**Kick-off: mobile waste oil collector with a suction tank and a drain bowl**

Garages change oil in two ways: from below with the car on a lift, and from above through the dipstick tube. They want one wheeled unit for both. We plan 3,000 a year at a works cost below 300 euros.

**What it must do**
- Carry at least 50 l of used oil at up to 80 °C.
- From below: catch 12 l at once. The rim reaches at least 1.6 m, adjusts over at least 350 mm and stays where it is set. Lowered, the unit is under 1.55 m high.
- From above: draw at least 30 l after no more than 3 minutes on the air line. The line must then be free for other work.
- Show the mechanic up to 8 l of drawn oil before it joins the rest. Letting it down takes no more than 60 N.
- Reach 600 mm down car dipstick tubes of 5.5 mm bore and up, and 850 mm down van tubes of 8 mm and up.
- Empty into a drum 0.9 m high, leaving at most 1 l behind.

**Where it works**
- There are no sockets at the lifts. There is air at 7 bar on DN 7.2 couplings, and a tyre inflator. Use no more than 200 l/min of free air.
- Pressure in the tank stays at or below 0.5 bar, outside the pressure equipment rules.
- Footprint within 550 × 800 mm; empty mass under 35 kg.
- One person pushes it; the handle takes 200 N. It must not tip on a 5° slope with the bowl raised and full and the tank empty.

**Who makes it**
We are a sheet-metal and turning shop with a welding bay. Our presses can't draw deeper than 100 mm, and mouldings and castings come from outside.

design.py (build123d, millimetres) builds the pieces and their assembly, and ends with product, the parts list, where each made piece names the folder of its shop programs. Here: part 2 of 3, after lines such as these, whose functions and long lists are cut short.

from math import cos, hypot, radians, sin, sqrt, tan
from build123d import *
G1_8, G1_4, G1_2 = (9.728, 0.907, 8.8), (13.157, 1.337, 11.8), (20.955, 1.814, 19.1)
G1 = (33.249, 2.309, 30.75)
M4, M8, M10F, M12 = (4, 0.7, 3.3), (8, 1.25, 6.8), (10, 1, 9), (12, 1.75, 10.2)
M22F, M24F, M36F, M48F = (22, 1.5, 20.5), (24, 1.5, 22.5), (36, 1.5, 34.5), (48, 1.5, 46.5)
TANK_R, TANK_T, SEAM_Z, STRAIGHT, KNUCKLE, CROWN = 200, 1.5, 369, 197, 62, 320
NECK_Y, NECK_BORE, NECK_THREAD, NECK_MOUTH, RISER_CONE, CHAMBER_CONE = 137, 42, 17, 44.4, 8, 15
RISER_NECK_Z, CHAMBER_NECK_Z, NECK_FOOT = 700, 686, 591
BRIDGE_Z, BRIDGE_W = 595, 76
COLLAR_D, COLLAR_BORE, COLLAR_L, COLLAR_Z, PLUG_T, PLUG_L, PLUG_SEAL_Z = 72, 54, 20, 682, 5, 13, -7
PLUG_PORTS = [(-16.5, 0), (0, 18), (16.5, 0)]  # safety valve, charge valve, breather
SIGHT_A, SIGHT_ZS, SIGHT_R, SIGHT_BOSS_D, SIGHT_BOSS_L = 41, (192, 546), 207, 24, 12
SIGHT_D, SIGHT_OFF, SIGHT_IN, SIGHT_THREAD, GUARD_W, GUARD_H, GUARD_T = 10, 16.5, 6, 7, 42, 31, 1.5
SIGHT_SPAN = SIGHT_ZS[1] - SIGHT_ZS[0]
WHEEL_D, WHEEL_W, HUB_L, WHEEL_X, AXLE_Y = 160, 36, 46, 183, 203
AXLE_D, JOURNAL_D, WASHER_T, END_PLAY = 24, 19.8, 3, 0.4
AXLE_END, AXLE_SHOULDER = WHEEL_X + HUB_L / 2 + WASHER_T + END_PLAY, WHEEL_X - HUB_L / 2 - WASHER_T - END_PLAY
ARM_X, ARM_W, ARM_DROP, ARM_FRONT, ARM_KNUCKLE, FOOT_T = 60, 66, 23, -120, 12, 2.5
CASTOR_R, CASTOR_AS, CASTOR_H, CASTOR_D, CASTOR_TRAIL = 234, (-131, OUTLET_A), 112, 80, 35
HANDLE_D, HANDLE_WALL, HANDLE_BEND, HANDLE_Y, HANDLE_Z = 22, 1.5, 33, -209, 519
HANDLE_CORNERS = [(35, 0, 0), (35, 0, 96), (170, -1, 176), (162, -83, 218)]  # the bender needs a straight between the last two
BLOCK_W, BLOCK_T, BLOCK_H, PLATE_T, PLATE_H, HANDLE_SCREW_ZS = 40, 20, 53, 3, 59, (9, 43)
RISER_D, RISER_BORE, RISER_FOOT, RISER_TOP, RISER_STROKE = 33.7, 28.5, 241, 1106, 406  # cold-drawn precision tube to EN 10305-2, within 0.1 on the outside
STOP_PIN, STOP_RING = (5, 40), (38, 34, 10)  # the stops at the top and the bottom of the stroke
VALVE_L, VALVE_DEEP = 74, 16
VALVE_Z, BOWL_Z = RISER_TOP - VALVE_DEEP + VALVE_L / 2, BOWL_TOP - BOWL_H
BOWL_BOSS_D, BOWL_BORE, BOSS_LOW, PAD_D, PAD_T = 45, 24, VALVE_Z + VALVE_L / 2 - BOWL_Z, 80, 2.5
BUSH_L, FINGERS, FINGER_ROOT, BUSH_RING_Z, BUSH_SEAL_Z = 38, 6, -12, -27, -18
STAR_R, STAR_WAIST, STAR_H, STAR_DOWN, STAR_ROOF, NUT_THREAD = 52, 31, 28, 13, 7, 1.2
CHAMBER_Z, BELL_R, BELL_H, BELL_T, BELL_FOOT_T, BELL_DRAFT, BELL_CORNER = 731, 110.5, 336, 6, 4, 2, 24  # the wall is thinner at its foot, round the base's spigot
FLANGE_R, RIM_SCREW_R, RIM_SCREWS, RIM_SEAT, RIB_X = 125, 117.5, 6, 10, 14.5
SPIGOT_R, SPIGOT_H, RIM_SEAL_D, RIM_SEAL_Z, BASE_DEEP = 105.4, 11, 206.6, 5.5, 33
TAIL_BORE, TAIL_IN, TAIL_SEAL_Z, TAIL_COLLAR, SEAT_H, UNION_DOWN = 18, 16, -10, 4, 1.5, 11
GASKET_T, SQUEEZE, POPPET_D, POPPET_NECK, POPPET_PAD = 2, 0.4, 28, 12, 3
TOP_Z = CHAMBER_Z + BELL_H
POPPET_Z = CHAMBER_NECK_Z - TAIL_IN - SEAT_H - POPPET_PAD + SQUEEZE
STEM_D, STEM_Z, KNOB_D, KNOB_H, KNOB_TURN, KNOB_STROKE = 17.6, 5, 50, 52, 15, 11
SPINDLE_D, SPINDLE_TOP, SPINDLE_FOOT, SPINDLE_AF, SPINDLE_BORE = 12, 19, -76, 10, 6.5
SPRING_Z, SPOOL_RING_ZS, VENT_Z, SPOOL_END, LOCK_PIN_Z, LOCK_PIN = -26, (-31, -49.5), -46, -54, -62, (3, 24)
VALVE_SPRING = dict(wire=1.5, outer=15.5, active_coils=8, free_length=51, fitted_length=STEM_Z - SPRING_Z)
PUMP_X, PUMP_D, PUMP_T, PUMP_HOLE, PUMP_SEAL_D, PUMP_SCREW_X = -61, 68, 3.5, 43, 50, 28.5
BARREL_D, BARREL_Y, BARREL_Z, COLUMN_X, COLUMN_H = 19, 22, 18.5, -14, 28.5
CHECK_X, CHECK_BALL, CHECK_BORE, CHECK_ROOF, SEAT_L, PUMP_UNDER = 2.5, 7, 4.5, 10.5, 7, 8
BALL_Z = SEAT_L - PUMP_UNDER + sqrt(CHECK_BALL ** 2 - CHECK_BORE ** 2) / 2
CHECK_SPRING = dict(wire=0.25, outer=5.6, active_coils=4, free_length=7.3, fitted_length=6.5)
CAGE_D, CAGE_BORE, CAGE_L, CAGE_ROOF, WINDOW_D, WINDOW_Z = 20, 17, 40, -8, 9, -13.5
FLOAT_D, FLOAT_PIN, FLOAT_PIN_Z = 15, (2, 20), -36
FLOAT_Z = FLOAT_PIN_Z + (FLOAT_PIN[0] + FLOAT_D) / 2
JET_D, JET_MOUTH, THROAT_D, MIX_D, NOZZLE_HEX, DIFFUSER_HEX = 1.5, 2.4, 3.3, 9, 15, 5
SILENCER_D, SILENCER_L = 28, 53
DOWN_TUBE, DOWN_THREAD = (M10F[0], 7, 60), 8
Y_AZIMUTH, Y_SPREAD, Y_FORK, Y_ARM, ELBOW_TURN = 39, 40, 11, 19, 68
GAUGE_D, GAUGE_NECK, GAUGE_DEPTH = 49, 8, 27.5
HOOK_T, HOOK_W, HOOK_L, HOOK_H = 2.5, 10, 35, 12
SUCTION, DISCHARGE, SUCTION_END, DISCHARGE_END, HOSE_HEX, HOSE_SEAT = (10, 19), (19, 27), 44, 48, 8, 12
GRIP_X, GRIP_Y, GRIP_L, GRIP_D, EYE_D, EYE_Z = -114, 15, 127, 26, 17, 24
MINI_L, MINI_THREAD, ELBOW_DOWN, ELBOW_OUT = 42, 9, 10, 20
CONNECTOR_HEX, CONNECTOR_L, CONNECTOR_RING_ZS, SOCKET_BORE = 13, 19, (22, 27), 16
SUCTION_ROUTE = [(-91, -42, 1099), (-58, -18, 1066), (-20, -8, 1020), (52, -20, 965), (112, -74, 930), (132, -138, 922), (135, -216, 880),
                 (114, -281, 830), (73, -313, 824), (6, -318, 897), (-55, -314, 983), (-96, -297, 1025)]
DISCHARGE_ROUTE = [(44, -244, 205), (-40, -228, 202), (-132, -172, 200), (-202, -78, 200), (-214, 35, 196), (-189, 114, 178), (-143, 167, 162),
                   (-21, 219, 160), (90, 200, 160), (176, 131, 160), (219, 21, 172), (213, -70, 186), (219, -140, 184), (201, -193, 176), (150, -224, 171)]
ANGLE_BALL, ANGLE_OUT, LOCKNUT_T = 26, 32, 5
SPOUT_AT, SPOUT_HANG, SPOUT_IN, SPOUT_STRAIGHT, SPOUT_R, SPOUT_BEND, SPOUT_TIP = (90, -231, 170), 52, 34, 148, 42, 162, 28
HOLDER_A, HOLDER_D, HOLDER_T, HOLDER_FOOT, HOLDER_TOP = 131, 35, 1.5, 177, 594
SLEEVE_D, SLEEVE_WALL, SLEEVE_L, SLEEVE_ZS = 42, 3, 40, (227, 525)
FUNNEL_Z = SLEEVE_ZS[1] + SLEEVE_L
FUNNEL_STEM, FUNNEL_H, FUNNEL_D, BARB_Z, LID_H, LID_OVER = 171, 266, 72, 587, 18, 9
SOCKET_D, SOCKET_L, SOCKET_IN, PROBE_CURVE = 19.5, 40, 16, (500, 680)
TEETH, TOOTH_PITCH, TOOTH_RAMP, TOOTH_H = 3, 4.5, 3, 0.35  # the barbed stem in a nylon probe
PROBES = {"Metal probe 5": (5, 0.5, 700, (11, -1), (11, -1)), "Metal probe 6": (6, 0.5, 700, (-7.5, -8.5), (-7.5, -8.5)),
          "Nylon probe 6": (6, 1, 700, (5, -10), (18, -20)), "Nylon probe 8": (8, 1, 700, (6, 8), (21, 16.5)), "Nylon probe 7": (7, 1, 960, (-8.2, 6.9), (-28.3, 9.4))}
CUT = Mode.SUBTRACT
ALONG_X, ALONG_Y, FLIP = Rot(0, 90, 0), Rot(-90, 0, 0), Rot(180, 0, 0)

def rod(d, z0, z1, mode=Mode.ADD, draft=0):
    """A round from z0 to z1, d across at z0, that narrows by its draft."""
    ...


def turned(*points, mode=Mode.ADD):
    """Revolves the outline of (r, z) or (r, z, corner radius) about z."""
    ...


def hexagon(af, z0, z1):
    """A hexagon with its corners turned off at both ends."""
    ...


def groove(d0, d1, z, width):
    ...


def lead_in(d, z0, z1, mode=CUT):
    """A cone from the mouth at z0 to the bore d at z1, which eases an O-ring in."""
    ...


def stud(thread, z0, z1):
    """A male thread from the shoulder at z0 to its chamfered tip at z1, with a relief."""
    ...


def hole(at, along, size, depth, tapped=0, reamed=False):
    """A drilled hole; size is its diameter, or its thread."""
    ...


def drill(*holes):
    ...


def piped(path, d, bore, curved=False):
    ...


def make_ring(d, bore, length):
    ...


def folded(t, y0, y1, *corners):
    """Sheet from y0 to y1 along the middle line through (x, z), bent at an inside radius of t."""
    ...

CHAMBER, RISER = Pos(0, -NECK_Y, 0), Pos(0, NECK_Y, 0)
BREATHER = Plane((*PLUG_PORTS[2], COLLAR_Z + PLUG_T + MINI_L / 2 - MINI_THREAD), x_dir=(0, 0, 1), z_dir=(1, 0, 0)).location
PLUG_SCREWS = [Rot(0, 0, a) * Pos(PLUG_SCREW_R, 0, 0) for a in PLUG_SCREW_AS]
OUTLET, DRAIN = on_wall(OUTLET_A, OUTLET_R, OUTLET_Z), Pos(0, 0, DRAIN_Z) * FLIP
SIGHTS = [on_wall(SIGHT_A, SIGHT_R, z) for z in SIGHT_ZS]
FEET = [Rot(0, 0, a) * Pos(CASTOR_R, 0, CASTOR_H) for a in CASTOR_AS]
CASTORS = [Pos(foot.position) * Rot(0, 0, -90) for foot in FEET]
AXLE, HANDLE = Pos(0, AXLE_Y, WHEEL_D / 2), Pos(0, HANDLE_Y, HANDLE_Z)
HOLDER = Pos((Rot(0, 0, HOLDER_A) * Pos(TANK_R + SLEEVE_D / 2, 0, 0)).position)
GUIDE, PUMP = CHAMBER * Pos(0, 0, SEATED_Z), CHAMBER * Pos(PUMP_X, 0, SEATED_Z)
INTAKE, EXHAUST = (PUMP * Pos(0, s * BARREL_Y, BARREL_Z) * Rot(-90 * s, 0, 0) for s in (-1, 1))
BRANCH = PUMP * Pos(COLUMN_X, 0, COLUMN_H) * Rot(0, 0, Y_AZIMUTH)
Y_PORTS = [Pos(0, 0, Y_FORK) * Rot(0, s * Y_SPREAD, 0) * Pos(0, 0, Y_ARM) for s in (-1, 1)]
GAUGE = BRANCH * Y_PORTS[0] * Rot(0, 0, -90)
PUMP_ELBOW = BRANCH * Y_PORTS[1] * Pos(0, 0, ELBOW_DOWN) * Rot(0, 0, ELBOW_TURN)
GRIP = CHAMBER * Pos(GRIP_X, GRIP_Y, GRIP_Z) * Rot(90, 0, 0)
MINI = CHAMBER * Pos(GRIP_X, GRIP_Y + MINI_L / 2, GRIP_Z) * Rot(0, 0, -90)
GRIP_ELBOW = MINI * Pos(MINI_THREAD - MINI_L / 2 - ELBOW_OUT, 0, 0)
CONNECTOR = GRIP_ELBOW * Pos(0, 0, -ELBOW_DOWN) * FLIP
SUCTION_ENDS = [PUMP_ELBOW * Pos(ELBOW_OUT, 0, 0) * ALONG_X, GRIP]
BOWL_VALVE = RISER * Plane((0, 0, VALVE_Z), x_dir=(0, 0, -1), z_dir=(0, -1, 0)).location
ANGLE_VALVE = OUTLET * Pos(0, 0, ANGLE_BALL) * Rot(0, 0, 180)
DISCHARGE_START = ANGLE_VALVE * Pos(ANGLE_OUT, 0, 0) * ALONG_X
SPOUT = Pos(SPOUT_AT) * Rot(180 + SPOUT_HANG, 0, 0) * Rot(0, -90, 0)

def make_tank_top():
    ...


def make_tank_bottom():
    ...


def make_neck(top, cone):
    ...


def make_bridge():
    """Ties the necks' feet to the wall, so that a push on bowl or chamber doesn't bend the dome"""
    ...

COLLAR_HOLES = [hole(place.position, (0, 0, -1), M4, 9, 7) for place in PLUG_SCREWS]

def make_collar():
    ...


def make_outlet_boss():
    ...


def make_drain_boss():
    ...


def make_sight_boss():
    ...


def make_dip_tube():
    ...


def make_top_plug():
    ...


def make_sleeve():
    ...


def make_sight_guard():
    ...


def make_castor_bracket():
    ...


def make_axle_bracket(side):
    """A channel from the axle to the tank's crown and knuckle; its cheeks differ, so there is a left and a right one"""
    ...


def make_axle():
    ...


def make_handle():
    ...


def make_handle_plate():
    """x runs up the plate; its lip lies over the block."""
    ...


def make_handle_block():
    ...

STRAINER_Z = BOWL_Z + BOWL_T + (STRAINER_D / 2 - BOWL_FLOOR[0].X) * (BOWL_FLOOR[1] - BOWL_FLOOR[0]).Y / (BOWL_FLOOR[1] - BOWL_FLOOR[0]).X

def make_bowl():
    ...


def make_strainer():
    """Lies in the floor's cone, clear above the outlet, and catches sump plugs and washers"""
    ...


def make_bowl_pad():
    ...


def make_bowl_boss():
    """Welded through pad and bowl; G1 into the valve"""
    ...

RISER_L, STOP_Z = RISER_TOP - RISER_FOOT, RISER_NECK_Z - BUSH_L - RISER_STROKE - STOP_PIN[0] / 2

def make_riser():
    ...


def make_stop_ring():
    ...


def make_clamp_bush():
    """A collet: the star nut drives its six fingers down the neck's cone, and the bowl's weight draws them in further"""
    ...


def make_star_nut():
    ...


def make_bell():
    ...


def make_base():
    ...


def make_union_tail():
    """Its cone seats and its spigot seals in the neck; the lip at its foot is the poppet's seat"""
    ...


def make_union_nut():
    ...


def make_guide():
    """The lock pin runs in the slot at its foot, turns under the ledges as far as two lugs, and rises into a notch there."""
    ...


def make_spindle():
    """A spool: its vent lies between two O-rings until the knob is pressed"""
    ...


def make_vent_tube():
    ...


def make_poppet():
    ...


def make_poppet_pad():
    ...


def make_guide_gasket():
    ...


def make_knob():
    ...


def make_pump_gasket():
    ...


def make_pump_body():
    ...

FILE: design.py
NOZZLE_HOLES = [hole((0, 0, NOZZLE_HEX), (0, 0, -1), G1_4, 13, 10.5), hole((0, 0, NOZZLE_HEX), (0, 0, -1), 4.5, NOZZLE_HEX + BARREL_Y - 6),
                hole((0, 0, -BARREL_Y), (0, 0, 1), JET_D, 7), hole((0, 0, -BARREL_Y), (0, 0, 1), JET_MOUTH, 2.5)]  # the mouth is a cone, in one step


def make_nozzle():
    with BuildPart() as nozzle:  # its jet ends in the middle of the barrel
        hexagon(17, 0, NOZZLE_HEX)
        stud(G1_4, 0, -10)
        turned((0, -10), (3.6, -10), (3.6, 6 - BARREL_Y), (JET_MOUTH / 2 + 0.8, -BARREL_Y), (0, -BARREL_Y))
        drill(*NOZZLE_HOLES)
    return nozzle.part


DIFFUSER_NOSE, DIFFUSER_TOP = 2.5 - BARREL_Y, DIFFUSER_HEX + 9
DIFFUSER_HOLES = [hole((0, 0, DIFFUSER_TOP), (0, 0, -1), d, deep) for d, deep in ((7, 5), (5.5, 9), (4.5, 13))]  # a cone, in steps
DIFFUSER_HOLES += [hole((0, 0, DIFFUSER_NOSE), (0, 0, 1), d, deep) for d, deep in ((6, 0.5), (THROAT_D, 22))]


def make_diffuser():
    with BuildPart() as diffuser:
        hexagon(24, 0, DIFFUSER_HEX)
        stud(G1_4, 0, -10)
        stud(M22F, DIFFUSER_HEX, DIFFUSER_TOP)
        rod(MIX_D - 0.4, -10, DIFFUSER_NOSE)
        drill(*DIFFUSER_HOLES)
    return diffuser.part


def silencer_core():
    with BuildPart() as core:
        rod(M22F[2], 0, SILENCER_L - 4, draft=0.7)
    return core.part


def silencer_moulding():
    r = SILENCER_D / 2
    with BuildPart() as silencer:
        turned((0, 0), (r, 0, 1), (r, SILENCER_L, 1), (r - 3.5, SILENCER_L), (r - 4, SILENCER_L - 1.5), (0, SILENCER_L - 1.5))
        add(silencer_core(), mode=CUT)
        with BuildSketch(Plane.YZ):
            with Locations((3, 30.5)):
                with GridLocations(0, 6, 1, 6):
                    SlotOverall(10, 2.6)
        extrude(amount=r + 1, both=True, taper=-1, mode=CUT)
    return silencer.part


SILENCER_HOLES = [hole((0, 0, 0), (0, 0, 1), M22F, 13, 10)]


def make_silencer():
    with BuildPart() as silencer:
        add(silencer_moulding())
        drill(*SILENCER_HOLES)
    return silencer.part


SEAT_BORES = [hole((0, 0, SEAT_L), (0, 0, -1), CHECK_BORE, SEAT_L - CAGE_ROOF), hole((0, 0, -CAGE_L), (0, 0, 1), CAGE_BORE, CAGE_L + CAGE_ROOF)]
SEAT_HOLES = [hole((-CAGE_D / 2 * x, -CAGE_D / 2 * y, z), (x, y, 0), d, CAGE_D + 1) for x, y, z, d in ((1, 0, WINDOW_Z, WINDOW_D), (0, 1, WINDOW_Z, WINDOW_D), (1, 0, FLOAT_PIN_Z, FLOAT_PIN[0]))]


def make_check_seat():
    """The check ball sits on its top. Below is the float's cage: air enters by four windows above the float, and rising oil lifts it into the cone, which shuts the pump's intake"""
    with BuildPart() as seat:
        rod(CAGE_D, -CAGE_L, 0)
        stud(G1_8, 0, SEAT_L)
        drill(*SEAT_BORES, *SEAT_HOLES)
    return seat.part


def make_spring(wire, outer, fitted_length, **_):
    return make_ring(outer, outer - 2 * wire, fitted_length)  # the pump's air passes between the check spring's coils


def make_down_tube():
    return make_ring(*DOWN_TUBE)


def make_hook():
    with BuildPart() as hook:
        folded(HOOK_T, -HOOK_W / 2, HOOK_W / 2, (4.2, HOOK_T / 2), (HOOK_T / 2 - HOOK_L, HOOK_T / 2), (HOOK_T / 2 - HOOK_L, HOOK_H))
        fillet(hook.edges().filter_by(Axis.X).group_by(Axis.Z)[-1], 3)
        rod(4.5, 0, HOOK_T, CUT)
    return hook.part


def make_gauge_guard():
    r, low, top = GAUGE_D / 2 - 0.55, GAUGE_NECK - 2, GAUGE_NECK + GAUGE_DEPTH
    with BuildPart() as guard:  # stretched over the gauge; a lip laps over the front of the window's ring
        turned((10.5, low), (r + 2.3, low), (r + 2.3, top + 1.5), (r - 1, top + 1.5), (r - 1, top), (r, top), (r, GAUGE_NECK), (10.5, GAUGE_NECK))
        with BuildSketch(Plane.XY.offset(low)):
            with PolarLocations(r + 2.7, 32):
                Rectangle(2.4, 2.8)
        extrude(amount=top - low)
    return guard.part


# ---------------------------------------------------------------- hoses

def hose(size, start, start_l, route, end, end_l, seat):
    """A hose that lies straight in the fitting at each end, and passes the route between them."""
    a, b = Plane(start), Plane(end)
    with BuildLine() as path:
        first = Line(a.origin + a.z_dir * HOSE_SEAT, a.origin + a.z_dir * start_l)
        last = Line(b.origin + b.z_dir * end_l, b.origin + b.z_dir * seat)
        Spline(first @ 1, *route, last @ 0, tangents=(a.z_dir, -b.z_dir), tangent_scalars=(1, 1))
    return piped(Wire(path.edges()), size[1], size[0], True)


def make_suction_hose():
    return hose(SUCTION, SUCTION_ENDS[0], SUCTION_END + 1, SUCTION_ROUTE, GRIP, GRIP_L + 1, HOSE_SEAT)


def make_discharge_hose():
    return hose(DISCHARGE, DISCHARGE_START, DISCHARGE_END + 1, DISCHARGE_ROUTE, SPOUT * FLIP, 1, -SPOUT_IN)


def grip_core():
    """The hose end's hexagon keys the grip, and its ferrule clamps it to the valve"""
    with BuildPart() as core:
        with BuildSketch():
            RegularPolygon(17.2 / 2, 6, major_radius=False)
        extrude(amount=HOSE_HEX, taper=-0.7)
        rod(SUCTION[1] + 2.2, HOSE_HEX, GRIP_L, draft=-0.55)
    return core.part


def make_grip():
    r = GRIP_D / 2
    with BuildPart() as grip:
        turned((0, 0), (r, 0, 1), (r, GRIP_L - 8), (r + 0.8, GRIP_L - 6, 3), (r + 0.8, GRIP_L, 2), (0, GRIP_L))
        with BuildSketch(Plane.YZ):  # the fin: an eye to hang it by, and a hole for a cord
            Polygon((r - 3, 1), (EYE_Z + 13, 1), (EYE_Z + 13, 28), (EYE_Z, 41), (r - 3, 42), align=None)
            fillet(vertices().filter_by(lambda v: v.X > r), 11)
            with Locations((EYE_Z, GRIP_Y)):
                Circle(EYE_D / 2, mode=CUT)
            with Locations((EYE_Z - 2, 32)):
                Circle(3.5, mode=CUT)
        extrude(amount=2.2, both=True)  # no thicker than the wall allows
        add(grip_core(), mode=CUT)
    return grip.part


CONNECTOR_HOLES = [hole((0, 0, 0), (0, 0, 1), G1_4, 12.5, 10), hole((0, 0, 0), (0, 0, 1), 7, CONNECTOR_HEX + CONNECTOR_L + 1)]


def make_connector():
    r, end = SOCKET_BORE / 2 - 0.1, CONNECTOR_HEX + CONNECTOR_L
    with BuildPart() as connector:
        hexagon(17, 0, CONNECTOR_HEX)
        turned((0, CONNECTOR_HEX), (r, CONNECTOR_HEX), (r, end - 1), (r - 1, end), (0, end))
        for z in CONNECTOR_RING_ZS:
            groove(SOCKET_BORE - 3.2, SOCKET_BORE, z, 2.8)
        drill(*CONNECTOR_HOLES)
    return connector.part


CAP_DEEP = 18


def cap_core():
    with BuildPart() as core:
        rod(SOCKET_BORE + 0.3, 0, CAP_DEEP, draft=0.6)
        lead_in(SOCKET_BORE, 0, 1.6, Mode.ADD)
    return core.part


def make_connector_cap():
    with BuildPart() as cap:
        turned((0, 0), (9.7, 0), (9.7, CAP_DEEP + 1.5, 1), (0, CAP_DEEP + 2.5))
        with BuildSketch(Plane.XZ):
            with Locations((0, CAP_DEEP + 4)):
                SlotOverall(13, 9, rotation=90)
            with Locations((0, CAP_DEEP + 6)):
                Circle(2, mode=CUT)
        extrude(amount=1, both=True)
        add(cap_core(), mode=CUT)
    return cap.part


def spout_path():
    with BuildLine() as path:
        stem = Line((0, 0, 0), (0, 0, SPOUT_STRAIGHT))
        tip = Vector(0, 1 - cos(radians(SPOUT_BEND)), sin(radians(SPOUT_BEND))) * SPOUT_R
        hook = TangentArc(stem @ 1, stem @ 1 + tip, tangent=stem % 1)
        Line(hook @ 1, hook @ 1 + hook % 1 * SPOUT_TIP)
    return path.wire()


def make_spout():
    return piped(spout_path(), DISCHARGE[0], DISCHARGE[0] - 2)


def make_spout_cap():
    with BuildPart() as cap:
        turned((0, 0), (11.5, 0), (11.2, CAP_DEEP + 2.5, 2), (0, CAP_DEEP + 2.5))
        rod(DISCHARGE[0] - 0.8, 0, CAP_DEEP, CUT)
    return cap.part


# ---------------------------------------------------------------- probe holder and probes

def holder_form(inset=0):
    """The tube with its round foot and two barbs, so far in from the outside."""
    r, length = HOLDER_D / 2 - inset, HOLDER_TOP - HOLDER_FOOT
    with BuildPart() as form:
        turned((0, inset), (r, inset, 3 - inset), (r, length), (0, length))
        with BuildSketch(Plane.XZ):
            low = BARB_Z - HOLDER_FOOT - 3
            Polygon((-r - 1.1, low), (r + 1.1, low), (r - 0.5, low + 6), (0.5 - r, low + 6), align=None)
        extrude(amount=3.5, both=True)
    return form.part


def make_holder_tube():
    with BuildPart() as tube:
        add(holder_form())
        add(holder_form(HOLDER_T), mode=CUT)
    return tube.part


def funnel_core():
    r = HOLDER_D / 2 + 0.15
    with BuildPart() as core:
        turned((0, 0), (r, 0), (r + 0.3, 29), (r + 1.6, FUNNEL_STEM), (FUNNEL_D / 2 - 2.2, FUNNEL_H - LID_OVER), (FUNNEL_D / 2 - 2, FUNNEL_H), (0, FUNNEL_H))
    return core.part


def make_funnel():
    r, top, band = SLEEVE_D / 2, FUNNEL_D / 2, FUNNEL_H - LID_OVER
    with BuildPart() as funnel:  # a bead at the top holds the lid
        turned((0, 0), (r, 0), (r, 29), (r - 0.25, 29), (r - 0.25, FUNNEL_STEM), (top, band), (top, band + 3), (top + 0.7, band + 3),
               (top + 0.7, band + 4.5), (top, band + 7), (top, FUNNEL_H), (0, FUNNEL_H))
        add(funnel_core(), mode=CUT)
        with BuildSketch(Plane.YZ):
            with Locations((0, BARB_Z - FUNNEL_Z)):
                Rectangle(7.4, 6.2)
        extrude(amount=r + 1, both=True, taper=-1, mode=CUT)
    return funnel.part


def make_holder_lid():
    r = FUNNEL_D / 2 + 0.05
    with BuildPart() as lid:
        turned((r + 0.15, 0), (r + 2.2, 0), (r + 1.9, LID_H, 0.8), (r - 1, LID_H), (r - 1.3, LID_OVER + 3), (0, LID_OVER + 3), (0, LID_OVER), (r, LID_OVER),
               (r + 0.03, 7.1), (r + 0.7, 4.6), (r + 0.75, 2.9), (r + 0.1, 2.9))
        with BuildSketch(Plane.XY.offset(LID_OVER)) as windows:
            Circle(r - 3.5)
            with PolarLocations(r / 2, 3, 54):
                Rectangle(r, 5, mode=CUT)
            fillet(windows.vertices(), 4)
        extrude(amount=4, mode=CUT)
    return lid.part


def probe_holes(d):
    return [hole((-d / 2, 0, 5), (1, 0, 0), d / 2, d + 1)]  # so that the sump's floor can't shut the tip


def make_metal_probe(d, wall, length, *_):
    with BuildPart() as probe:
        add(make_ring(d, d - 2 * wall, length))
        drill(*probe_holes(d))
    return probe.part

def make_nylon_probe(d, wall, length, foot, top):
    """Bends outward in the funnel, where the sockets need room."""
    with BuildLine() as path:
        low = Line((*foot, 0), (*foot, PROBE_CURVE[0]))
        high = Line((*top, PROBE_CURVE[1]), (*top, length - SOCKET_IN))
        Spline(low @ 1, high @ 0, tangents=(low % 1, high % 0))
    return piped(Wire(path.edges()), d, d - 2 * wall)


def socket_holes(d, bore=0):
    """A brass tube is brazed into its socket; a nylon tube of that bore is pressed over a stem"""
    top, stem = (0, 0, SOCKET_L), TEETH * TOOTH_PITCH
    mouth = hole(top, (0, 0, -1), SOCKET_BORE - 0.5, CAP_DEEP + 0.5)
    if bore:
        return [mouth, hole(top, (0, 0, -1), 6, SOCKET_L - 4), hole((0, 0, -stem), (0, 0, 1), bore - 1.2, stem + 5)]
    return [mouth, hole((0, 0, 0), (0, 0, 1), d + 0.1, SOCKET_IN), hole((0, 0, 0), (0, 0, 1), d - 1, SOCKET_L - CAP_DEEP)]

def make_socket(d, bore=0):
    r = SOCKET_D / 2
    with BuildPart() as socket:
        turned((0, 0), (r - 1, 0), (r, 1), (r, 4), (5.6, 10.5, 6), (r, 17), (r, SOCKET_L), (0, SOCKET_L))
        if bore:
            rod(bore + 2 * TOOTH_H, 0, -TEETH * TOOTH_PITCH)
        drill(*socket_holes(d, bore))
        rod(SOCKET_BORE, SOCKET_L, SOCKET_L - CAP_DEEP, CUT)
        lead_in(SOCKET_BORE, SOCKET_L, SOCKET_L - 1.8)
    return socket.part


def make_barbed_socket(d, wall, *_):
    root = d / 2 - wall
    with BuildPart() as socket:
        add(make_socket(d, 2 * root))
        with Locations(*((0, 0, -TOOTH_PITCH * (k + 1)) for k in range(TEETH))):
            turned((root, 0), (root + TOOTH_H, TOOTH_RAMP), (root, TOOTH_RAMP), (root, TOOTH_PITCH), (d, TOOTH_PITCH), (d, 0), mode=CUT)
    return socket.part


# ---------------------------------------------------------------- bought parts

def make_screw(d, length, head, high, socket=0):
    """A domed head with a hexagon socket, or with a cross recess."""
    with BuildPart() as screw:
        turned((0, -length), (d / 2 - 0.5, -length), (d / 2, 0.5 - length), (d / 2, 0), (head / 2, 0), (head / 2, high, min(0.8 * high, 0.2 * head)), (0, high))
        with BuildSketch(Plane.XY.offset(high)):
            if socket:
                RegularPolygon(socket / 2, 6, major_radius=False)
            else:
                Rectangle(d, 0.8)
                Rectangle(0.8, d)
        extrude(amount=-0.55 * high, mode=CUT)
    return screw.part


def make_flanged_bolt(d, length, flange, flange_t, af, high):
    with BuildPart() as bolt:
        rod(d, -length, 0)
        rod(flange, 0, flange_t)
        hexagon(af, flange_t, high)
    return bolt.part


def make_nut(d, af, high):
    with BuildPart() as nut:
        hexagon(af, 0, high)
        rod(d, 0, high, CUT)
    return nut.part


def make_dome_nut():
    with BuildPart() as nut:
        hexagon(16, 0, 8)
        turned((0, 8), (7.6, 8), (7.6, 20, 7.5), (0, 20))
        rod(10, 0, 12, CUT)
    return nut.part


def make_pin(d, length):
    with BuildPart() as pin:
        rod(d, 0, length)
        chamfer(pin.edges().filter_by(GeomType.CIRCLE), d / 10)
    return pin.part


def make_spring_pin(d, length):
    with BuildPart() as pin:  # as it sits; free, it is 0.5 larger
        turned((0.3 * d, 0), (0.4 * d, 0), (d / 2, -0.2 * d), (d / 2, 0.2 * d - length), (0.4 * d, -length), (0.3 * d, -length))
        Box(0.12 * d, d, length, align=(Align.CENTER, Align.MAX, Align.MAX), mode=CUT)
    return pin.part


def make_tube_plug():
    bore = HANDLE_D - 2 * HANDLE_WALL
    with BuildPart() as plug:  # three thin ribs bend back in the tube
        turned((0, -1.5), (HANDLE_D / 2, -1.5, 1), (HANDLE_D / 2, 0), (bore / 2 - 1.5, 0), (bore / 2 - 1.5, 12), (0, 12))
        for z in (4, 7, 10):
            rod(bore + 0.6, z, z + 0.8)
        rod(bore - 6, 0, 12, CUT)
    return plug.part


def make_o_ring(bore, cord):
    return Torus((bore + cord) / 2, cord / 2)


def make_wheel_centre():
    hub, rim, w = 18, 49, WHEEL_W / 2
    with BuildPart() as centre:
        turned((10, -HUB_L / 2), (hub, -HUB_L / 2), (hub, -2), (rim, -2), (rim, -w), (57, -w), (57, w), (rim, w), (rim, 2), (hub, 2), (hub, HUB_L / 2), (10, HUB_L / 2))
        with BuildSketch(Plane.XZ) as rib:
            with BuildLine():
                ThreePointArc((hub - 1, w + 2), (34, w - 6), (rim + 1, w - 3))
                Polyline((hub - 1, w + 2), (hub - 1, 0), (rim + 1, 0), (rim + 1, w - 3))
            make_face()
            mirror(about=Plane.XZ)
        blade = extrude(amount=1.25, both=True, mode=Mode.PRIVATE)
        with PolarLocations(0, 10):
            add(blade)
    return centre.part


def make_tyre():
    with BuildPart() as tyre:
        turned((57, -WHEEL_W / 2), (WHEEL_D / 2, -WHEEL_W / 2, 6), (WHEEL_D / 2, WHEEL_W / 2, 6), (57, WHEEL_W / 2))
    return tyre.part


CASTOR_AXLE = Pos(CASTOR_TRAIL, 0, CASTOR_D / 2 - CASTOR_H) * ALONG_Y


def make_castor_head():
    with BuildPart() as head:
        turned((5.1, 0), (18, 0), (18, -2.8), (10, -2.8), (10, -5.7), (12, -5.7), (12, -7), (5.1, -7))
    return head.part


def make_castor_fork():
    top, axle = -19, CASTOR_D / 2 - CASTOR_H
    with BuildPart() as fork:
        with BuildSketch(Plane.XZ):
            Polygon((-16, top), (CASTOR_TRAIL + 5, top), (CASTOR_TRAIL + 5, axle), (CASTOR_TRAIL - 3, axle - 4), align=None)
            with Locations((CASTOR_TRAIL - 1, axle)):
                Circle(6)
        extrude(amount=17, both=True)
        with Locations((0, 0, top - 2.5)):
            Box(120, 29, 80, align=(Align.CENTER, Align.CENTER, Align.MAX), mode=CUT)
        turned((0, -3), (24.5, -3, 12), (25, top - 1), (0, top - 1))  # the dome over the ball race
        turned((0, -3), (10.1, -3), (10.1, -5.5), (14, -5.5), (14, top - 2.5), (0, top - 2.5), mode=CUT)
        with Locations(CASTOR_AXLE):
            rod(8, -17, 17)
            hexagon(11, 17, 22)
            hexagon(11, -17, -22)
    return fork.part


def make_castor_wheel():
    r = CASTOR_D / 2
    with BuildPart() as wheel:
        with Locations(CASTOR_AXLE):
            turned((4.1, -14.3), (8, -14.3), (8, -10.5), (r - 6, -10.5), (r - 5, -12.5), (r, -12.5, 2), (r, 12.5, 2), (r - 5, 12.5), (r - 6, 10.5), (8, 10.5), (8, 14.3), (4.1, 14.3))
    return wheel.part


def valve_room(ball, stem, high):
    Sphere(ball / 2 + 0.15, mode=CUT)
    rod(stem + 0.2, 0, high, CUT)


def make_bowl_valve():
    end = VALVE_L / 2
    with BuildPart() as body:
        with Locations(ALONG_X * Rot(0, 0, 30)):
            turned((0, -21), (18.5, -21), (20, -19), (20, 11, 8), (17.5, 17, 3), (17.5, 21), (0, 21))
            for s in (-1, 1):
                hexagon(40, s * (end - VALVE_DEEP - 1), s * end)
                rod(G1[0], s * (end - VALVE_DEEP), s * end, CUT)
        rod(17, 0, 37.6)
        with Locations(ALONG_X):
            rod(25, -end, end, CUT)
        valve_room(35, 10, 38)
    return body.part


def make_bowl_lever():
    with BuildPart() as lever:
        Sphere(17.5)
        rod(10, 0, 47)
        with Locations(ALONG_X):
            rod(25, -20, 20, CUT)
        folded(3, -8.5, 8.5, (-9.5, 39.5), (14, 39.5), (30, 51), (115, 51))
        fillet(lever.edges().filter_by(Axis.Z).filter_by(lambda e: abs(e.center().Y) > 8 and (e.center().X < -8 or e.center().X > 114)), 7)
        with BuildSketch(Plane.XY.offset(52)):  # a rib stiffens the lever
            with Locations((76, 0)):
                SlotOverall(70, 6)
        extrude(amount=1.8, taper=30)
        hexagon(14, 41, 46)
    return lever.part


def make_suction_valve():
    end, shoulder = MINI_L / 2, MINI_THREAD - MINI_L / 2
    with BuildPart() as body:
        with Locations(ALONG_X * Rot(0, 0, 30)):
            turned((0, -end), (G1_4[0] / 2 - 0.8, -end), (G1_4[0] / 2, 0.8 - end), (G1_4[0] / 2, shoulder), (9.5, shoulder), (9.5, end), (0, end))
        for x, length in ((shoulder, 5), (end, -MINI_THREAD - 2)):
            with BuildSketch(Plane.YZ.offset(x)):
                RegularPolygon(10, 6, major_radius=False)
            extrude(amount=length)
        rod(10, 0, 16.7)
        with Locations(ALONG_X):
            rod(8, -end, end, CUT)
            rod(G1_4[0], end - MINI_THREAD, end, CUT)
        valve_room(11.2, 5, 17)
    return body.part


def make_suction_lever():
    with BuildPart() as lever:
        Sphere(5.6)
        rod(5, 0, 18)
        with Locations(ALONG_X):
            rod(8, -6, 6, CUT)
        with BuildSketch(Plane.XY.offset(17)):
            RectangleRounded(21, 7, 1.5)
        extrude(amount=10, taper=3)
        fillet(lever.edges().group_by(Axis.Z)[-1], 0.8)
    return lever.part


def make_angle_valve():
    """The inlet lies under the ball, the outlet along x."""
    with BuildPart() as body:
        Sphere(16)
        rod(25, 0, LOCKNUT_T + 1 - ANGLE_BALL)
        rod(G1_2[0], 0, -ANGLE_BALL - 12)
        rod(17, 0, 20)
        with Locations(ALONG_X):
            rod(27, 0, 20)
            hexagon(27, 18, ANGLE_OUT)
            rod(14, 0, ANGLE_OUT, CUT)
            rod(G1_2[0], ANGLE_OUT - 13, ANGLE_OUT, CUT)
        rod(14, -ANGLE_BALL - 12, 0, CUT)
        valve_room(24, 8, 20)
    return body.part


def make_wing_handle():
    with BuildPart() as handle:
        Sphere(12)
        rod(8, 0, 22)
        turned((0, 20.3), (11.5, 20.3, 1), (11.5, 27, 2.5), (0, 27))
        with BuildSketch(Plane.YZ):
            Polygon((6, 22), (28, 22), (28, 37), (11, 37), (6, 26), align=None)
            mirror(about=Plane.YZ)
        extrude(amount=1.5, both=True)
        rod(14, -13, 0, CUT)
        Sphere(7.5, mode=CUT)
        with Locations(ALONG_Y):
            rod(14, 0, 13, CUT)
    return handle.part


def make_elbow():
    """G1/4 male below, G1/4 female along x."""
    with BuildPart() as elbow:
        Box(14, 14, 14)
        fillet(elbow.edges(), 2.5)
        rod(16, -6, -ELBOW_DOWN)
        rod(G1_4[0], -ELBOW_DOWN, -ELBOW_DOWN - 9)
        with Locations(ALONG_X):
            rod(17, 6, ELBOW_OUT)
            rod(G1_4[0], ELBOW_OUT - 10, ELBOW_OUT, CUT)
            rod(8, -4, ELBOW_OUT, CUT)
        rod(8, 0, -ELBOW_DOWN - 9, CUT)
    return elbow.part


def make_y_branch():
    with BuildPart() as branch:
        rod(17, 0, Y_FORK)
        rod(G1_4[0], -9, 0)
        with Locations(*Y_PORTS):
            rod(17, -Y_ARM, 0)
        with Locations(*Y_PORTS):
            rod(G1_4[0], -11, 0, CUT)
            rod(8, -Y_ARM, 0, CUT)
        rod(8.4, -9, Y_FORK + 2, CUT)
    return branch.part


def make_sight_elbow():
    with BuildPart() as elbow:
        hexagon(16, 0, 5.5)
        rod(G1_4[0], -SIGHT_THREAD, 0)
        rod(15, 5, SIGHT_OFF)
        with Locations(Pos(0, 0, SIGHT_OFF) * ALONG_X):
            turned((0, -9), (9, -9, 3), (9, 24), (7, 24), (7, 27), (0, 27))
            rod(SIGHT_D, SIGHT_IN, 27, CUT)
            rod(7.4, -4, 27, CUT)
        rod(7, -SIGHT_THREAD, SIGHT_OFF, CUT)
    return elbow.part


def ferrule(size, z0, z1, band):
    """A sleeve with eight crimp marks over its last band."""
    r = size[1] / 2 + (1 if size == SUCTION else 2)
    rod(2 * r, z0, z1)
    if band:
        with Locations((0, 0, z1 - 3 - band / 2)):
            with PolarLocations(r + 0.5, 8):
                Box(2, 8, band, mode=CUT)


def make_hose_end(size, thread, af, length, band):
    with BuildPart() as end:
        rod(thread[0], -round(0.6 * thread[0]), 0)
        hexagon(af, 0, HOSE_HEX)
        ferrule(size, HOSE_HEX, length, band)
        groove(size[0], size[1], (HOSE_SEAT + length) / 2, length - HOSE_SEAT)
        rod(round(0.72 * size[0]), -20, length, CUT)
    return end.part


def make_air_plug():
    with BuildPart() as plug:  # DN 7.2 quick coupling
        rod(G1_4[0], -9, 0)
        hexagon(17, 0, 7)
        turned((0, 7), (6, 7), (6, 18), (4.7, 19.5), (4.7, 22.5), (6, 23.5), (6, 26), (5, 27), (5, 33, 0.8), (0, 33))
        rod(7.2, -9, 33, CUT)
    return plug.part


def make_safety_valve():
    with BuildPart() as valve:
        rod(G1_4[0], -9, 0)
        hexagon(17, 0, 7)
        turned((0, 7), (7, 7), (7, 16), (9, 16), (9, 24), (7, 26), (7, 37, 2), (0, 37))
        rod(7, -9, 10, CUT)
    return valve.part


def make_charge_valve():
    with BuildPart() as valve:  # 8V1 tyre valve
        rod(G1_8[0], -8, 0)
        hexagon(12, 0, 6)
        rod(7.7, 6, 24)
        rod(4, -8, 6, CUT)
        rod(5, 20, 24, CUT)
        rod(1.5, 20, 23.5)
    return valve.part


GAUGE_TOP = GAUGE_NECK + GAUGE_DEPTH


def make_gauge_case():
    with BuildPart() as case:
        Box(14, 14, GAUGE_NECK, align=(Align.CENTER, Align.CENTER, Align.MIN))
        rod(G1_4[0], -11, 0)
        rod(5, -13, -11)
        rod(2.5, -13, 0, CUT)
        turned((0, GAUGE_NECK), (GAUGE_D / 2, GAUGE_NECK, 1), (GAUGE_D / 2, GAUGE_TOP, 0.9), (GAUGE_D / 2 - 2.5, GAUGE_TOP), (GAUGE_D / 2 - 2.5, GAUGE_TOP - 5), (0, GAUGE_TOP - 5))
    return case.part


def make_gauge_dial():
    with BuildPart() as dial:
        with BuildSketch(Plane.XY.offset(GAUGE_TOP - 5)):
            Circle(GAUGE_D / 2 - 2.6)
            with PolarLocations(GAUGE_D * 0.37, 11, -45, 270, endpoint=True):
                Rectangle(4, 0.7, mode=CUT)
        extrude(amount=0.5)
    return dial.part


def make_gauge_pointer():
    with BuildPart() as pointer:
        with BuildSketch(Plane.XY.offset(GAUGE_TOP - 4.3)):
            Circle(2.5)
            with Locations(Rot(0, 0, -135)):
                Polygon((-1.2, -6), (1.2, -6), (0.2, 18), (-0.2, 18), align=None)
        extrude(amount=0.5)
    return pointer.part


if __name__ == "__main__":
    plate = HANDLE * Plane((0, -HANDLE_D / 2 - PLATE_T, 0), x_dir=(0, 0, 1), z_dir=(0, 1, 0)).location
    plug, check = Pos(0, 0, COLLAR_Z), PUMP * Pos(CHECK_X, 0, 0)
    cage = check * Pos(0, 0, -PUMP_UNDER)
    bush, tail, base = RISER * Pos(0, 0, RISER_NECK_Z), CHAMBER * Pos(0, 0, CHAMBER_NECK_Z), CHAMBER * Pos(0, 0, CHAMBER_Z)
    spout_tip = SPOUT * Plane(spout_path() @ 1, z_dir=spout_path() % 1).location
    floor = HOLDER * Pos(0, 0, HOLDER_FOOT + HOLDER_T)
    probes = {name: floor * (Pos(*row[3]) * make_metal_probe(*row) if "Metal" in name else make_nylon_probe(*row)) for name, row in PROBES.items()}
    sockets = {name: floor * Pos(*top, length - SOCKET_IN) * (make_socket(d) if "Metal" in name else make_barbed_socket(d, wall)) for name, (d, wall, length, _, top) in PROBES.items()}
    assembly = Compound(children=[
        Pos(0, 0, SEAM_Z) * make_tank_bottom(),  # Tank bottom-1
        Pos(0, 0, SEAM_Z) * make_tank_top(),  # Tank top-1
        bush * make_neck(RISER_NECK_Z, RISER_CONE),  # Riser neck-1
        tail * make_neck(CHAMBER_NECK_Z, CHAMBER_CONE),  # Chamber neck-1
        Pos(0, 0, BRIDGE_Z) * make_bridge(),  # Bridge-1
        plug * make_collar(),  # Collar-1
        OUTLET * make_outlet_boss(),  # Outlet boss-1
        OUTLET * make_dip_tube(),  # Dip tube-1
        DRAIN * make_drain_boss(),  # Drain boss-1
        *[place * make_sight_boss() for place in SIGHTS],  # Sight boss
        *[HOLDER * Pos(0, 0, z) * make_sleeve() for z in SLEEVE_ZS],  # Sleeve
        Pos(0, -TANK_R - BLOCK_T, HANDLE_Z) * make_handle_block(),  # Handle block-1
        *[place * make_castor_bracket() for place in FEET],  # Castor bracket
        AXLE * Pos(-ARM_X, 0, -ARM_DROP) * make_axle_bracket(-1),  # Left axle bracket-1
        AXLE * Pos(ARM_X, 0, -ARM_DROP) * make_axle_bracket(1),  # Right axle bracket-1
        AXLE * ALONG_X * make_axle(),  # Axle-1
        *[AXLE * Pos(x, 0, 0) * ALONG_X * make_wheel_centre() for x in (-WHEEL_X, WHEEL_X)],  # Wheel centre
        *[AXLE * Pos(x, 0, 0) * ALONG_X * make_tyre() for x in (-WHEEL_X, WHEEL_X)],  # Tyre
        *[AXLE * Rot(0, 90 * s, 0) * Pos(0, 0, x) * make_ring(37, 21, WASHER_T) for s in (-1, 1) for x in (AXLE_SHOULDER, AXLE_END - WASHER_T)],  # Wheel washer
        *[AXLE * Rot(0, 90 * s, 0) * Pos(0, 0, AXLE_END) * make_flanged_bolt(12, 25, 26.6, 1.8, 16, 11.5) for s in (-1, 1)],  # Axle bolt
        *[place * make_castor_head() for place in CASTORS],  # Castor head
        *[place * make_castor_fork() for place in CASTORS],  # Castor fork
        *[place * make_castor_wheel() for place in CASTORS],  # Castor wheel
        *[place * Pos(0, 0, -7) * FLIP * make_screw(10, 20, 16, 10, 8) for place in CASTORS],  # Castor bolt
        *[place * Pos(0, 0, FOOT_T) * make_dome_nut() for place in CASTORS],  # Dome nut
        HANDLE * make_handle(),  # Handle-1
        *[HANDLE * Pos(s * HANDLE_CORNERS[0][0], 0, 0) * make_tube_plug() for s in (-1, 1)],  # Tube plug
        plate * make_handle_plate(),  # Handle plate-1
        *[plate * Pos(z, 0, 0) * FLIP * make_screw(8, 16, 14, 4.4, 5) for z in HANDLE_SCREW_ZS],  # Handle screw
        DRAIN * make_ring(26, 21, 1.5),  # Drain ring-1
        DRAIN * Pos(0, 0, 1.5) * make_flanged_bolt(G1_2[0], 14, 26, 4, 19, 12),  # Drain plug-1
        plug * Pos(0, 0, PLUG_SEAL_Z) * make_o_ring(49.5, 2.5),  # Plug O-ring-1
        plug * make_top_plug(),  # Top plug-1
        plug * Pos(*PLUG_PORTS[0], PLUG_T) * make_safety_valve(),  # Safety valve-1
        plug * Pos(*PLUG_PORTS[1], PLUG_T) * make_charge_valve(),  # Charge valve-1
        BREATHER * make_suction_valve(),  # Breather valve-1
        BREATHER * make_suction_lever(),  # Breather lever-1
        *[plug * place * Pos(0, 0, PLUG_T) * make_screw(4, 10, 8, 3.1) for place in PLUG_SCREWS],  # Plug screw
        SIGHTS[0] * Pos(0, SIGHT_SPAN / 2, TANK_R - SIGHT_R) * make_sight_guard(),  # Sight guard-1
        *[place * Rot(0, 0, turn) * make_sight_elbow() for place, turn in zip(SIGHTS, (90, -90))],  # Sight elbow
        SIGHTS[0] * Pos(0, SIGHT_IN, SIGHT_OFF) * ALONG_Y * make_ring(SIGHT_D, SIGHT_D - 2, SIGHT_SPAN - 2 * SIGHT_IN),  # Sight tube-1
        OUTLET * make_nut(G1_2[0], 27, LOCKNUT_T),  # Outlet locknut-1
        ANGLE_VALVE * make_angle_valve(),  # Outlet valve-1
        ANGLE_VALVE * make_wing_handle(),  # Wing handle-1
        DISCHARGE_START * make_hose_end(DISCHARGE, G1_2, 24, DISCHARGE_END, 0),  # Discharge hose end-1
        make_discharge_hose(),  # Discharge hose-1

        SPOUT * make_ring(DISCHARGE[1] + 2, DISCHARGE[1], SPOUT_IN),  # Spout ferrule-1
        SPOUT * make_spout(),  # Spout-1
        spout_tip * Pos(0, 0, -CAP_DEEP) * make_spout_cap(),  # Spout cap-1
        bush * make_clamp_bush(),  # Clamp bush-1
        bush * Pos(0, 0, BUSH_RING_Z) * make_o_ring(33.5, 2.5),  # Riser O-ring-1
        *[place * make_o_ring(38, 2.5) for place in (bush * Pos(0, 0, BUSH_SEAL_Z), tail * Pos(0, 0, TAIL_SEAL_Z))],  # Neck O-ring

        bush * make_star_nut(),  # Star nut-1
        RISER * Pos(0, 0, RISER_FOOT) * make_riser(),  # Riser-1
        RISER * Pos(STOP_PIN[1] / 2, 0, STOP_Z) * ALONG_X * Rot(0, 0, -90) * make_spring_pin(*STOP_PIN),  # Stop pin-1
        bush * Pos(0, 0, STAR_ROOF) * make_stop_ring(),  # Stop ring-1
        BOWL_VALVE * make_bowl_valve(),  # Bowl valve-1
        BOWL_VALVE * make_bowl_lever(),  # Bowl lever-1
        RISER * Pos(0, 0, BOWL_Z) * make_bowl_boss(),  # Bowl boss-1
        RISER * Pos(0, 0, BOWL_Z - PAD_T) * make_bowl_pad(),  # Bowl pad-1
        RISER * Pos(0, 0, BOWL_Z) * make_bowl(),  # Bowl-1
        RISER * Pos(0, 0, STRAINER_Z) * make_strainer(),  # Strainer-1
        tail * make_union_tail(),  # Union tail-1
        tail * make_union_nut(),  # Union nut-1
        base * make_base(),  # Chamber base-1
        base * Pos(0, 0, RIM_SEAL_Z) * make_o_ring(205, 4),  # Rim O-ring-1
        base * make_bell(),  # Bell-1
        *[base * place * Pos(0, 0, RIM_SEAT) * make_screw(4, 20, 8, 3.1) for place in PolarLocations(RIM_SCREW_R, RIM_SCREWS)],  # Rim screw
        CHAMBER * Pos(0, 0, TOP_Z - SQUEEZE / 2) * make_guide_gasket(),  # Guide gasket-1
        GUIDE * make_guide(),  # Valve guide-1
        CHAMBER * Pos(0, 0, TOP_Z - BELL_T - 0.1) * FLIP * make_ring(44, 25, 0.5),  # Guide washer-1
        CHAMBER * Pos(0, 0, TOP_Z - BELL_T - 0.7) * FLIP * make_nut(M24F[0], 36, 12),  # Guide nut-1
        GUIDE * make_spindle(),  # Spindle-1
        *[GUIDE * Pos(0, 0, z) * make_o_ring(9.5, 1.5) for z in SPOOL_RING_ZS],  # Spindle O-ring
        GUIDE * Pos(-LOCK_PIN[1] / 2, 0, LOCK_PIN_Z) * ALONG_X * make_pin(*LOCK_PIN),  # Lock pin-1
        GUIDE * make_vent_tube(),  # Vent tube-1
        CHAMBER * Pos(0, 0, POPPET_Z) * make_poppet(),  # Poppet-1
        CHAMBER * Pos(0, 0, POPPET_Z) * make_poppet_pad(),  # Poppet pad-1
        GUIDE * Pos(0, 0, SPRING_Z) * make_spring(**VALVE_SPRING),  # Valve spring-1
        GUIDE * Pos(0, 0, STEM_Z) * Rot(0, 0, -KNOB_TURN) * make_knob(),  # Knob-1
        GUIDE * Pos(0, 0, SPINDLE_TOP + 3) * make_screw(4, 10, 8, 3.1),  # Knob screw-1
        PUMP * Pos(0, 0, SQUEEZE / 2 - GASKET_T) * make_pump_gasket(),  # Pump gasket-1
        PUMP * make_pump_body(),  # Pump body-1
        INTAKE * make_nozzle(),  # Nozzle-1
        INTAKE * Pos(0, 0, NOZZLE_HEX) * make_air_plug(),  # Air plug-1
        EXHAUST * make_diffuser(),  # Diffuser-1
        EXHAUST * Pos(0, 0, DIFFUSER_HEX) * make_silencer(),  # Silencer-1
        EXHAUST * Pos(0, 0, DIFFUSER_TOP) * make_ring(19, 13, SILENCER_L - 13.2),  # Silencer element-1
        cage * make_check_seat(),  # Check seat-1
        cage * Pos(0, 0, FLOAT_Z) * Sphere(FLOAT_D / 2),  # Float-1
        cage * Pos(FLOAT_PIN[1] / 2, 0, FLOAT_PIN_Z) * ALONG_X * make_spring_pin(*FLOAT_PIN),  # Float pin-1
        check * Pos(0, 0, BALL_Z) * Sphere(CHECK_BALL / 2),  # Check ball-1
        check * Pos(0, 0, CHECK_ROOF - CHECK_SPRING["fitted_length"]) * make_spring(**CHECK_SPRING),  # Check spring-1
        PUMP * Pos(COLUMN_X, 0, DOWN_THREAD - PUMP_UNDER) * FLIP * make_down_tube(),  # Down tube-1
        PUMP * Pos(-PUMP_SCREW_X, 0, PUMP_T) * make_hook(),  # Hose hook-1
        *[PUMP * Pos(s * PUMP_SCREW_X, 0, PUMP_T + HOOK_T * (s < 0)) * make_screw(4.2, 19, 8, 3.5) for s in (-1, 1)],  # Pump screw
        BRANCH * make_y_branch(),  # Y branch-1
        GAUGE * make_gauge_case(),  # Gauge case-1
        GAUGE * make_gauge_dial(),  # Gauge dial-1
        GAUGE * make_gauge_pointer(),  # Gauge pointer-1
        GAUGE * make_gauge_guard(),  # Gauge guard-1
        *[place * make_elbow() for place in (PUMP_ELBOW, GRIP_ELBOW)],  # Elbow
        *[place * make_hose_end(SUCTION, G1_4, 17, SUCTION_END, 12) for place in SUCTION_ENDS],  # Suction hose end
        make_suction_hose(),  # Suction hose-1
        GRIP * make_grip(),  # Grip-1
        MINI * make_suction_valve(),  # Suction valve-1
        MINI * make_suction_lever(),  # Suction lever-1
        CONNECTOR * make_connector(),  # Connector-1
        *[CONNECTOR * Pos(0, 0, z) * make_o_ring(12.5, 2) for z in CONNECTOR_RING_ZS],  # Connector O-ring
        CONNECTOR * Pos(0, 0, CONNECTOR_HEX + CONNECTOR_L - CAP_DEEP) * Rot(0, 0, -38) * make_connector_cap(),  # Connector cap-1
        HOLDER * Pos(0, 0, HOLDER_FOOT) * make_holder_tube(),  # Holder tube-1
        HOLDER * Pos(0, 0, FUNNEL_Z) * make_funnel(),  # Holder funnel-1
        HOLDER * Pos(0, 0, FUNNEL_Z + FUNNEL_H - LID_OVER) * make_holder_lid(),  # Holder lid-1
        probes["Metal probe 5"],  # Metal probe 5-1
        probes["Metal probe 6"],  # Metal probe 6-1
        probes["Nylon probe 6"],  # Nylon probe 6-1
        probes["Nylon probe 7"],  # Nylon probe 7-1
        probes["Nylon probe 8"],  # Nylon probe 8-1
        sockets["Metal probe 5"],  # Socket 5-1
        sockets["Metal probe 6"],  # Socket 6-1
        sockets["Nylon probe 6"],  # Barbed socket 6-1
        sockets["Nylon probe 7"],  # Barbed socket 7-1
        sockets["Nylon probe 8"],  # Barbed socket 8-1
    ])

    def made(folder, material, finish, **more):
        return dict(folder=folder, material=material, finish=finish, **more)

    def bought(name, material, finish, *threads, **more):
        return dict(bought=name, material=material, finish=finish, threads=list(threads), **more)

    def male(thread, start, end, x=(0, 0, 1), at=(0, 0, 0)):
        return dict(male=True, d=thread[0], pitch=thread[1], **{"from": Vector(at) + Vector(x) * start, "to": Vector(at) + Vector(x) * end})

    def female(*sizes, **place):
        return male(*sizes, **place) | dict(male=False)

    def tapped(holes):
        return [female(h["size"], 0, h["tapped"], x=h["along"], at=h["at"]) for h in holes if h["tapped"]]

    def copies(name, count):
        return [f"{name}-{k + 1}" for k in range(count)]

    def point(place, *at):
        return (place * Pos(*at)).position if at else place.position

    def axis(place, way=(0, 0, 1)):
        return point(place, *way) - place.position

    def put(names, way=None, travel=0, **more):
        names = names.split(", ") if isinstance(names, str) else names
        step = {"put": [n if n[0] == "@" or "-" in n[-2:] else n + "-1" for n in names], **more}
        return step | {"from": way, "travel": travel} if way else step

    def group(name, *steps):
        return {"group": name, "steps": list(steps)}

    def joined(how, *pairs):
        return [[n if "-" in n[-2:] else n + "-1" for n in pair.split(" + ")] + [how] for pair in pairs]

    def hinge(name, on, place, way=(0, 0, 1), **more):
        return dict(name=name, type="hinge", on=on, moves=name, at=place.position, axis=axis(place, way), **more)

    def flow(medium, bar, inlet, outlet, bore, valve, opened, shut):
        return {"of": medium, "bar": bar, "in": inlet, "out": outlet, "bore": bore, "open": {valve: opened}, "shut": {valve: shut}}

    STEEL, SHEET, BRASS, ALU, NYLON, NBR = "mild steel S235", "steel DC01", "brass C360", "aluminium 6061-T6", "PA6-GF30", "rubber NBR"
    PAINT, DARK, ZINC, BLACK = "light grey paint", "dark grey plastic", "zinc steel", "black rubber"
    X, UP, DOWN = (1, 0, 0), (0, 0, 1), (0, 0, -1)
    WHEEL, CASTOR = "solid wheel 160 x 36, bore 20, plain bearing, rubber, 100 kg", "swivel castor 80 x 25, bolt hole 10.2, 60 kg"
    G1_VALVE, MINI_VALVE = "ball valve G1, female, ribbed lever, DN 25, 30 bar", "mini ball valve G1/4, male to female, flat wing handle, 15 bar"
    WING_VALVE, DIAL = "angle ball valve G1/2, male to female, wing handle, 16 bar", "back-entry pressure gauge 50, vacuum -1 to 0 bar, G1/4"
    RISER_PARTS = ["Riser-1", "Stop pin-1", "Stop ring-1", "Bowl valve-1", "Bowl boss-1", "Bowl pad-1", "Bowl-1", "Strainer-1"]
    MINI_THREADS = male(G1_4, -MINI_L / 2, MINI_THREAD - MINI_L / 2, x=X), female(G1_4, MINI_L / 2, MINI_L / 2 - MINI_THREAD, x=X)
    KNOB_PARTS = ["Knob-1", "Knob screw-1", "Spindle-1", *copies("Spindle O-ring", 2), "Lock pin-1", "Vent tube-1", "Poppet-1", "Poppet pad-1"]
    PROBE_SOCKETS = {name: f"{'Socket' if 'Metal' in name else 'Barbed socket'} {d}" for name, (d, *_) in PROBES.items()}

    product = {
        "name": "Mobile waste oil collector",
        "yearly": 3000,
        "pieces": {
            "Tank bottom": made("tank_bottom", SHEET, PAINT),
            "Tank top": made("tank_top", SHEET, PAINT),
            "Riser neck": made("riser_neck", STEEL, PAINT, threads=[male(M48F, 0, -NECK_THREAD)]),
            "Chamber neck": made("chamber_neck", STEEL, PAINT, threads=[male(M48F, 0, -NECK_THREAD)]),
            "Bridge": made("bridge", SHEET, "steel"),
            "Collar": made("collar", STEEL, PAINT, threads=tapped(COLLAR_HOLES)),
            "Outlet boss": made("outlet_boss", STEEL, PAINT),
            "Dip tube": made("dip_tube", STEEL, "steel"),
            "Drain boss": made("drain_boss", STEEL, PAINT),
            "Sight boss": made("sight_boss", STEEL, PAINT),
            "Sleeve": made("sleeve", STEEL, PAINT),
            "Handle block": made("handle_block", STEEL, PAINT),
            "Castor bracket": made("castor_bracket", SHEET, PAINT),
            "Left axle bracket": made("left_axle_bracket", STEEL, PAINT),
            "Right axle bracket": made("right_axle_bracket", STEEL, PAINT),
            "Axle": made("axle", STEEL, PAINT),
            "Wheel centre": bought(WHEEL, "PP", "light grey plastic", grams=190),
            "Tyre": bought(WHEEL, "rubber", BLACK, grams=400),
            "Wheel washer": {"bought": "ISO7089 M20"},
            "Axle bolt": bought("hex flange bolt M12 x 25, class 8.8, zinc plated, DIN 6921, thread lock", "steel", ZINC, male(M12, -3.5, -25)),
            "Castor head": bought(CASTOR, ZINC, ZINC, grams=40),
            "Castor fork": bought(CASTOR, ZINC, ZINC, grams=140),
            "Castor wheel": bought(CASTOR, "PP", DARK, grams=80),
            "Castor bolt": {"bought": "ISO4762 M10x20, thread lock"},  # held by a short-arm key under the fork, while the dome nut is tightened
            "Dome nut": {"bought": "DIN1587 M10"},
            "Handle": made("handle", STEEL, PAINT),
            "Tube plug": bought("ribbed insert for round tube 22 x 1.5", "LDPE", DARK, flexible=True),
            "Handle plate": made("handle_plate", STEEL, PAINT),
            "Handle screw": {"bought": "ISO7380 M8x16, thread lock"},
            "Drain ring": bought("flat sealing ring DIN 7603 21 x 26 x 1.5, copper, for G 1/2", "copper", "copper"),
            "Drain plug": bought("screw plug DIN910 G1/2, steel, hexagon head 19", STEEL, ZINC, male(G1_2, 0, -14)),
            "Plug O-ring": {"bought": "ORING 49.5x2.5", "material": NBR},
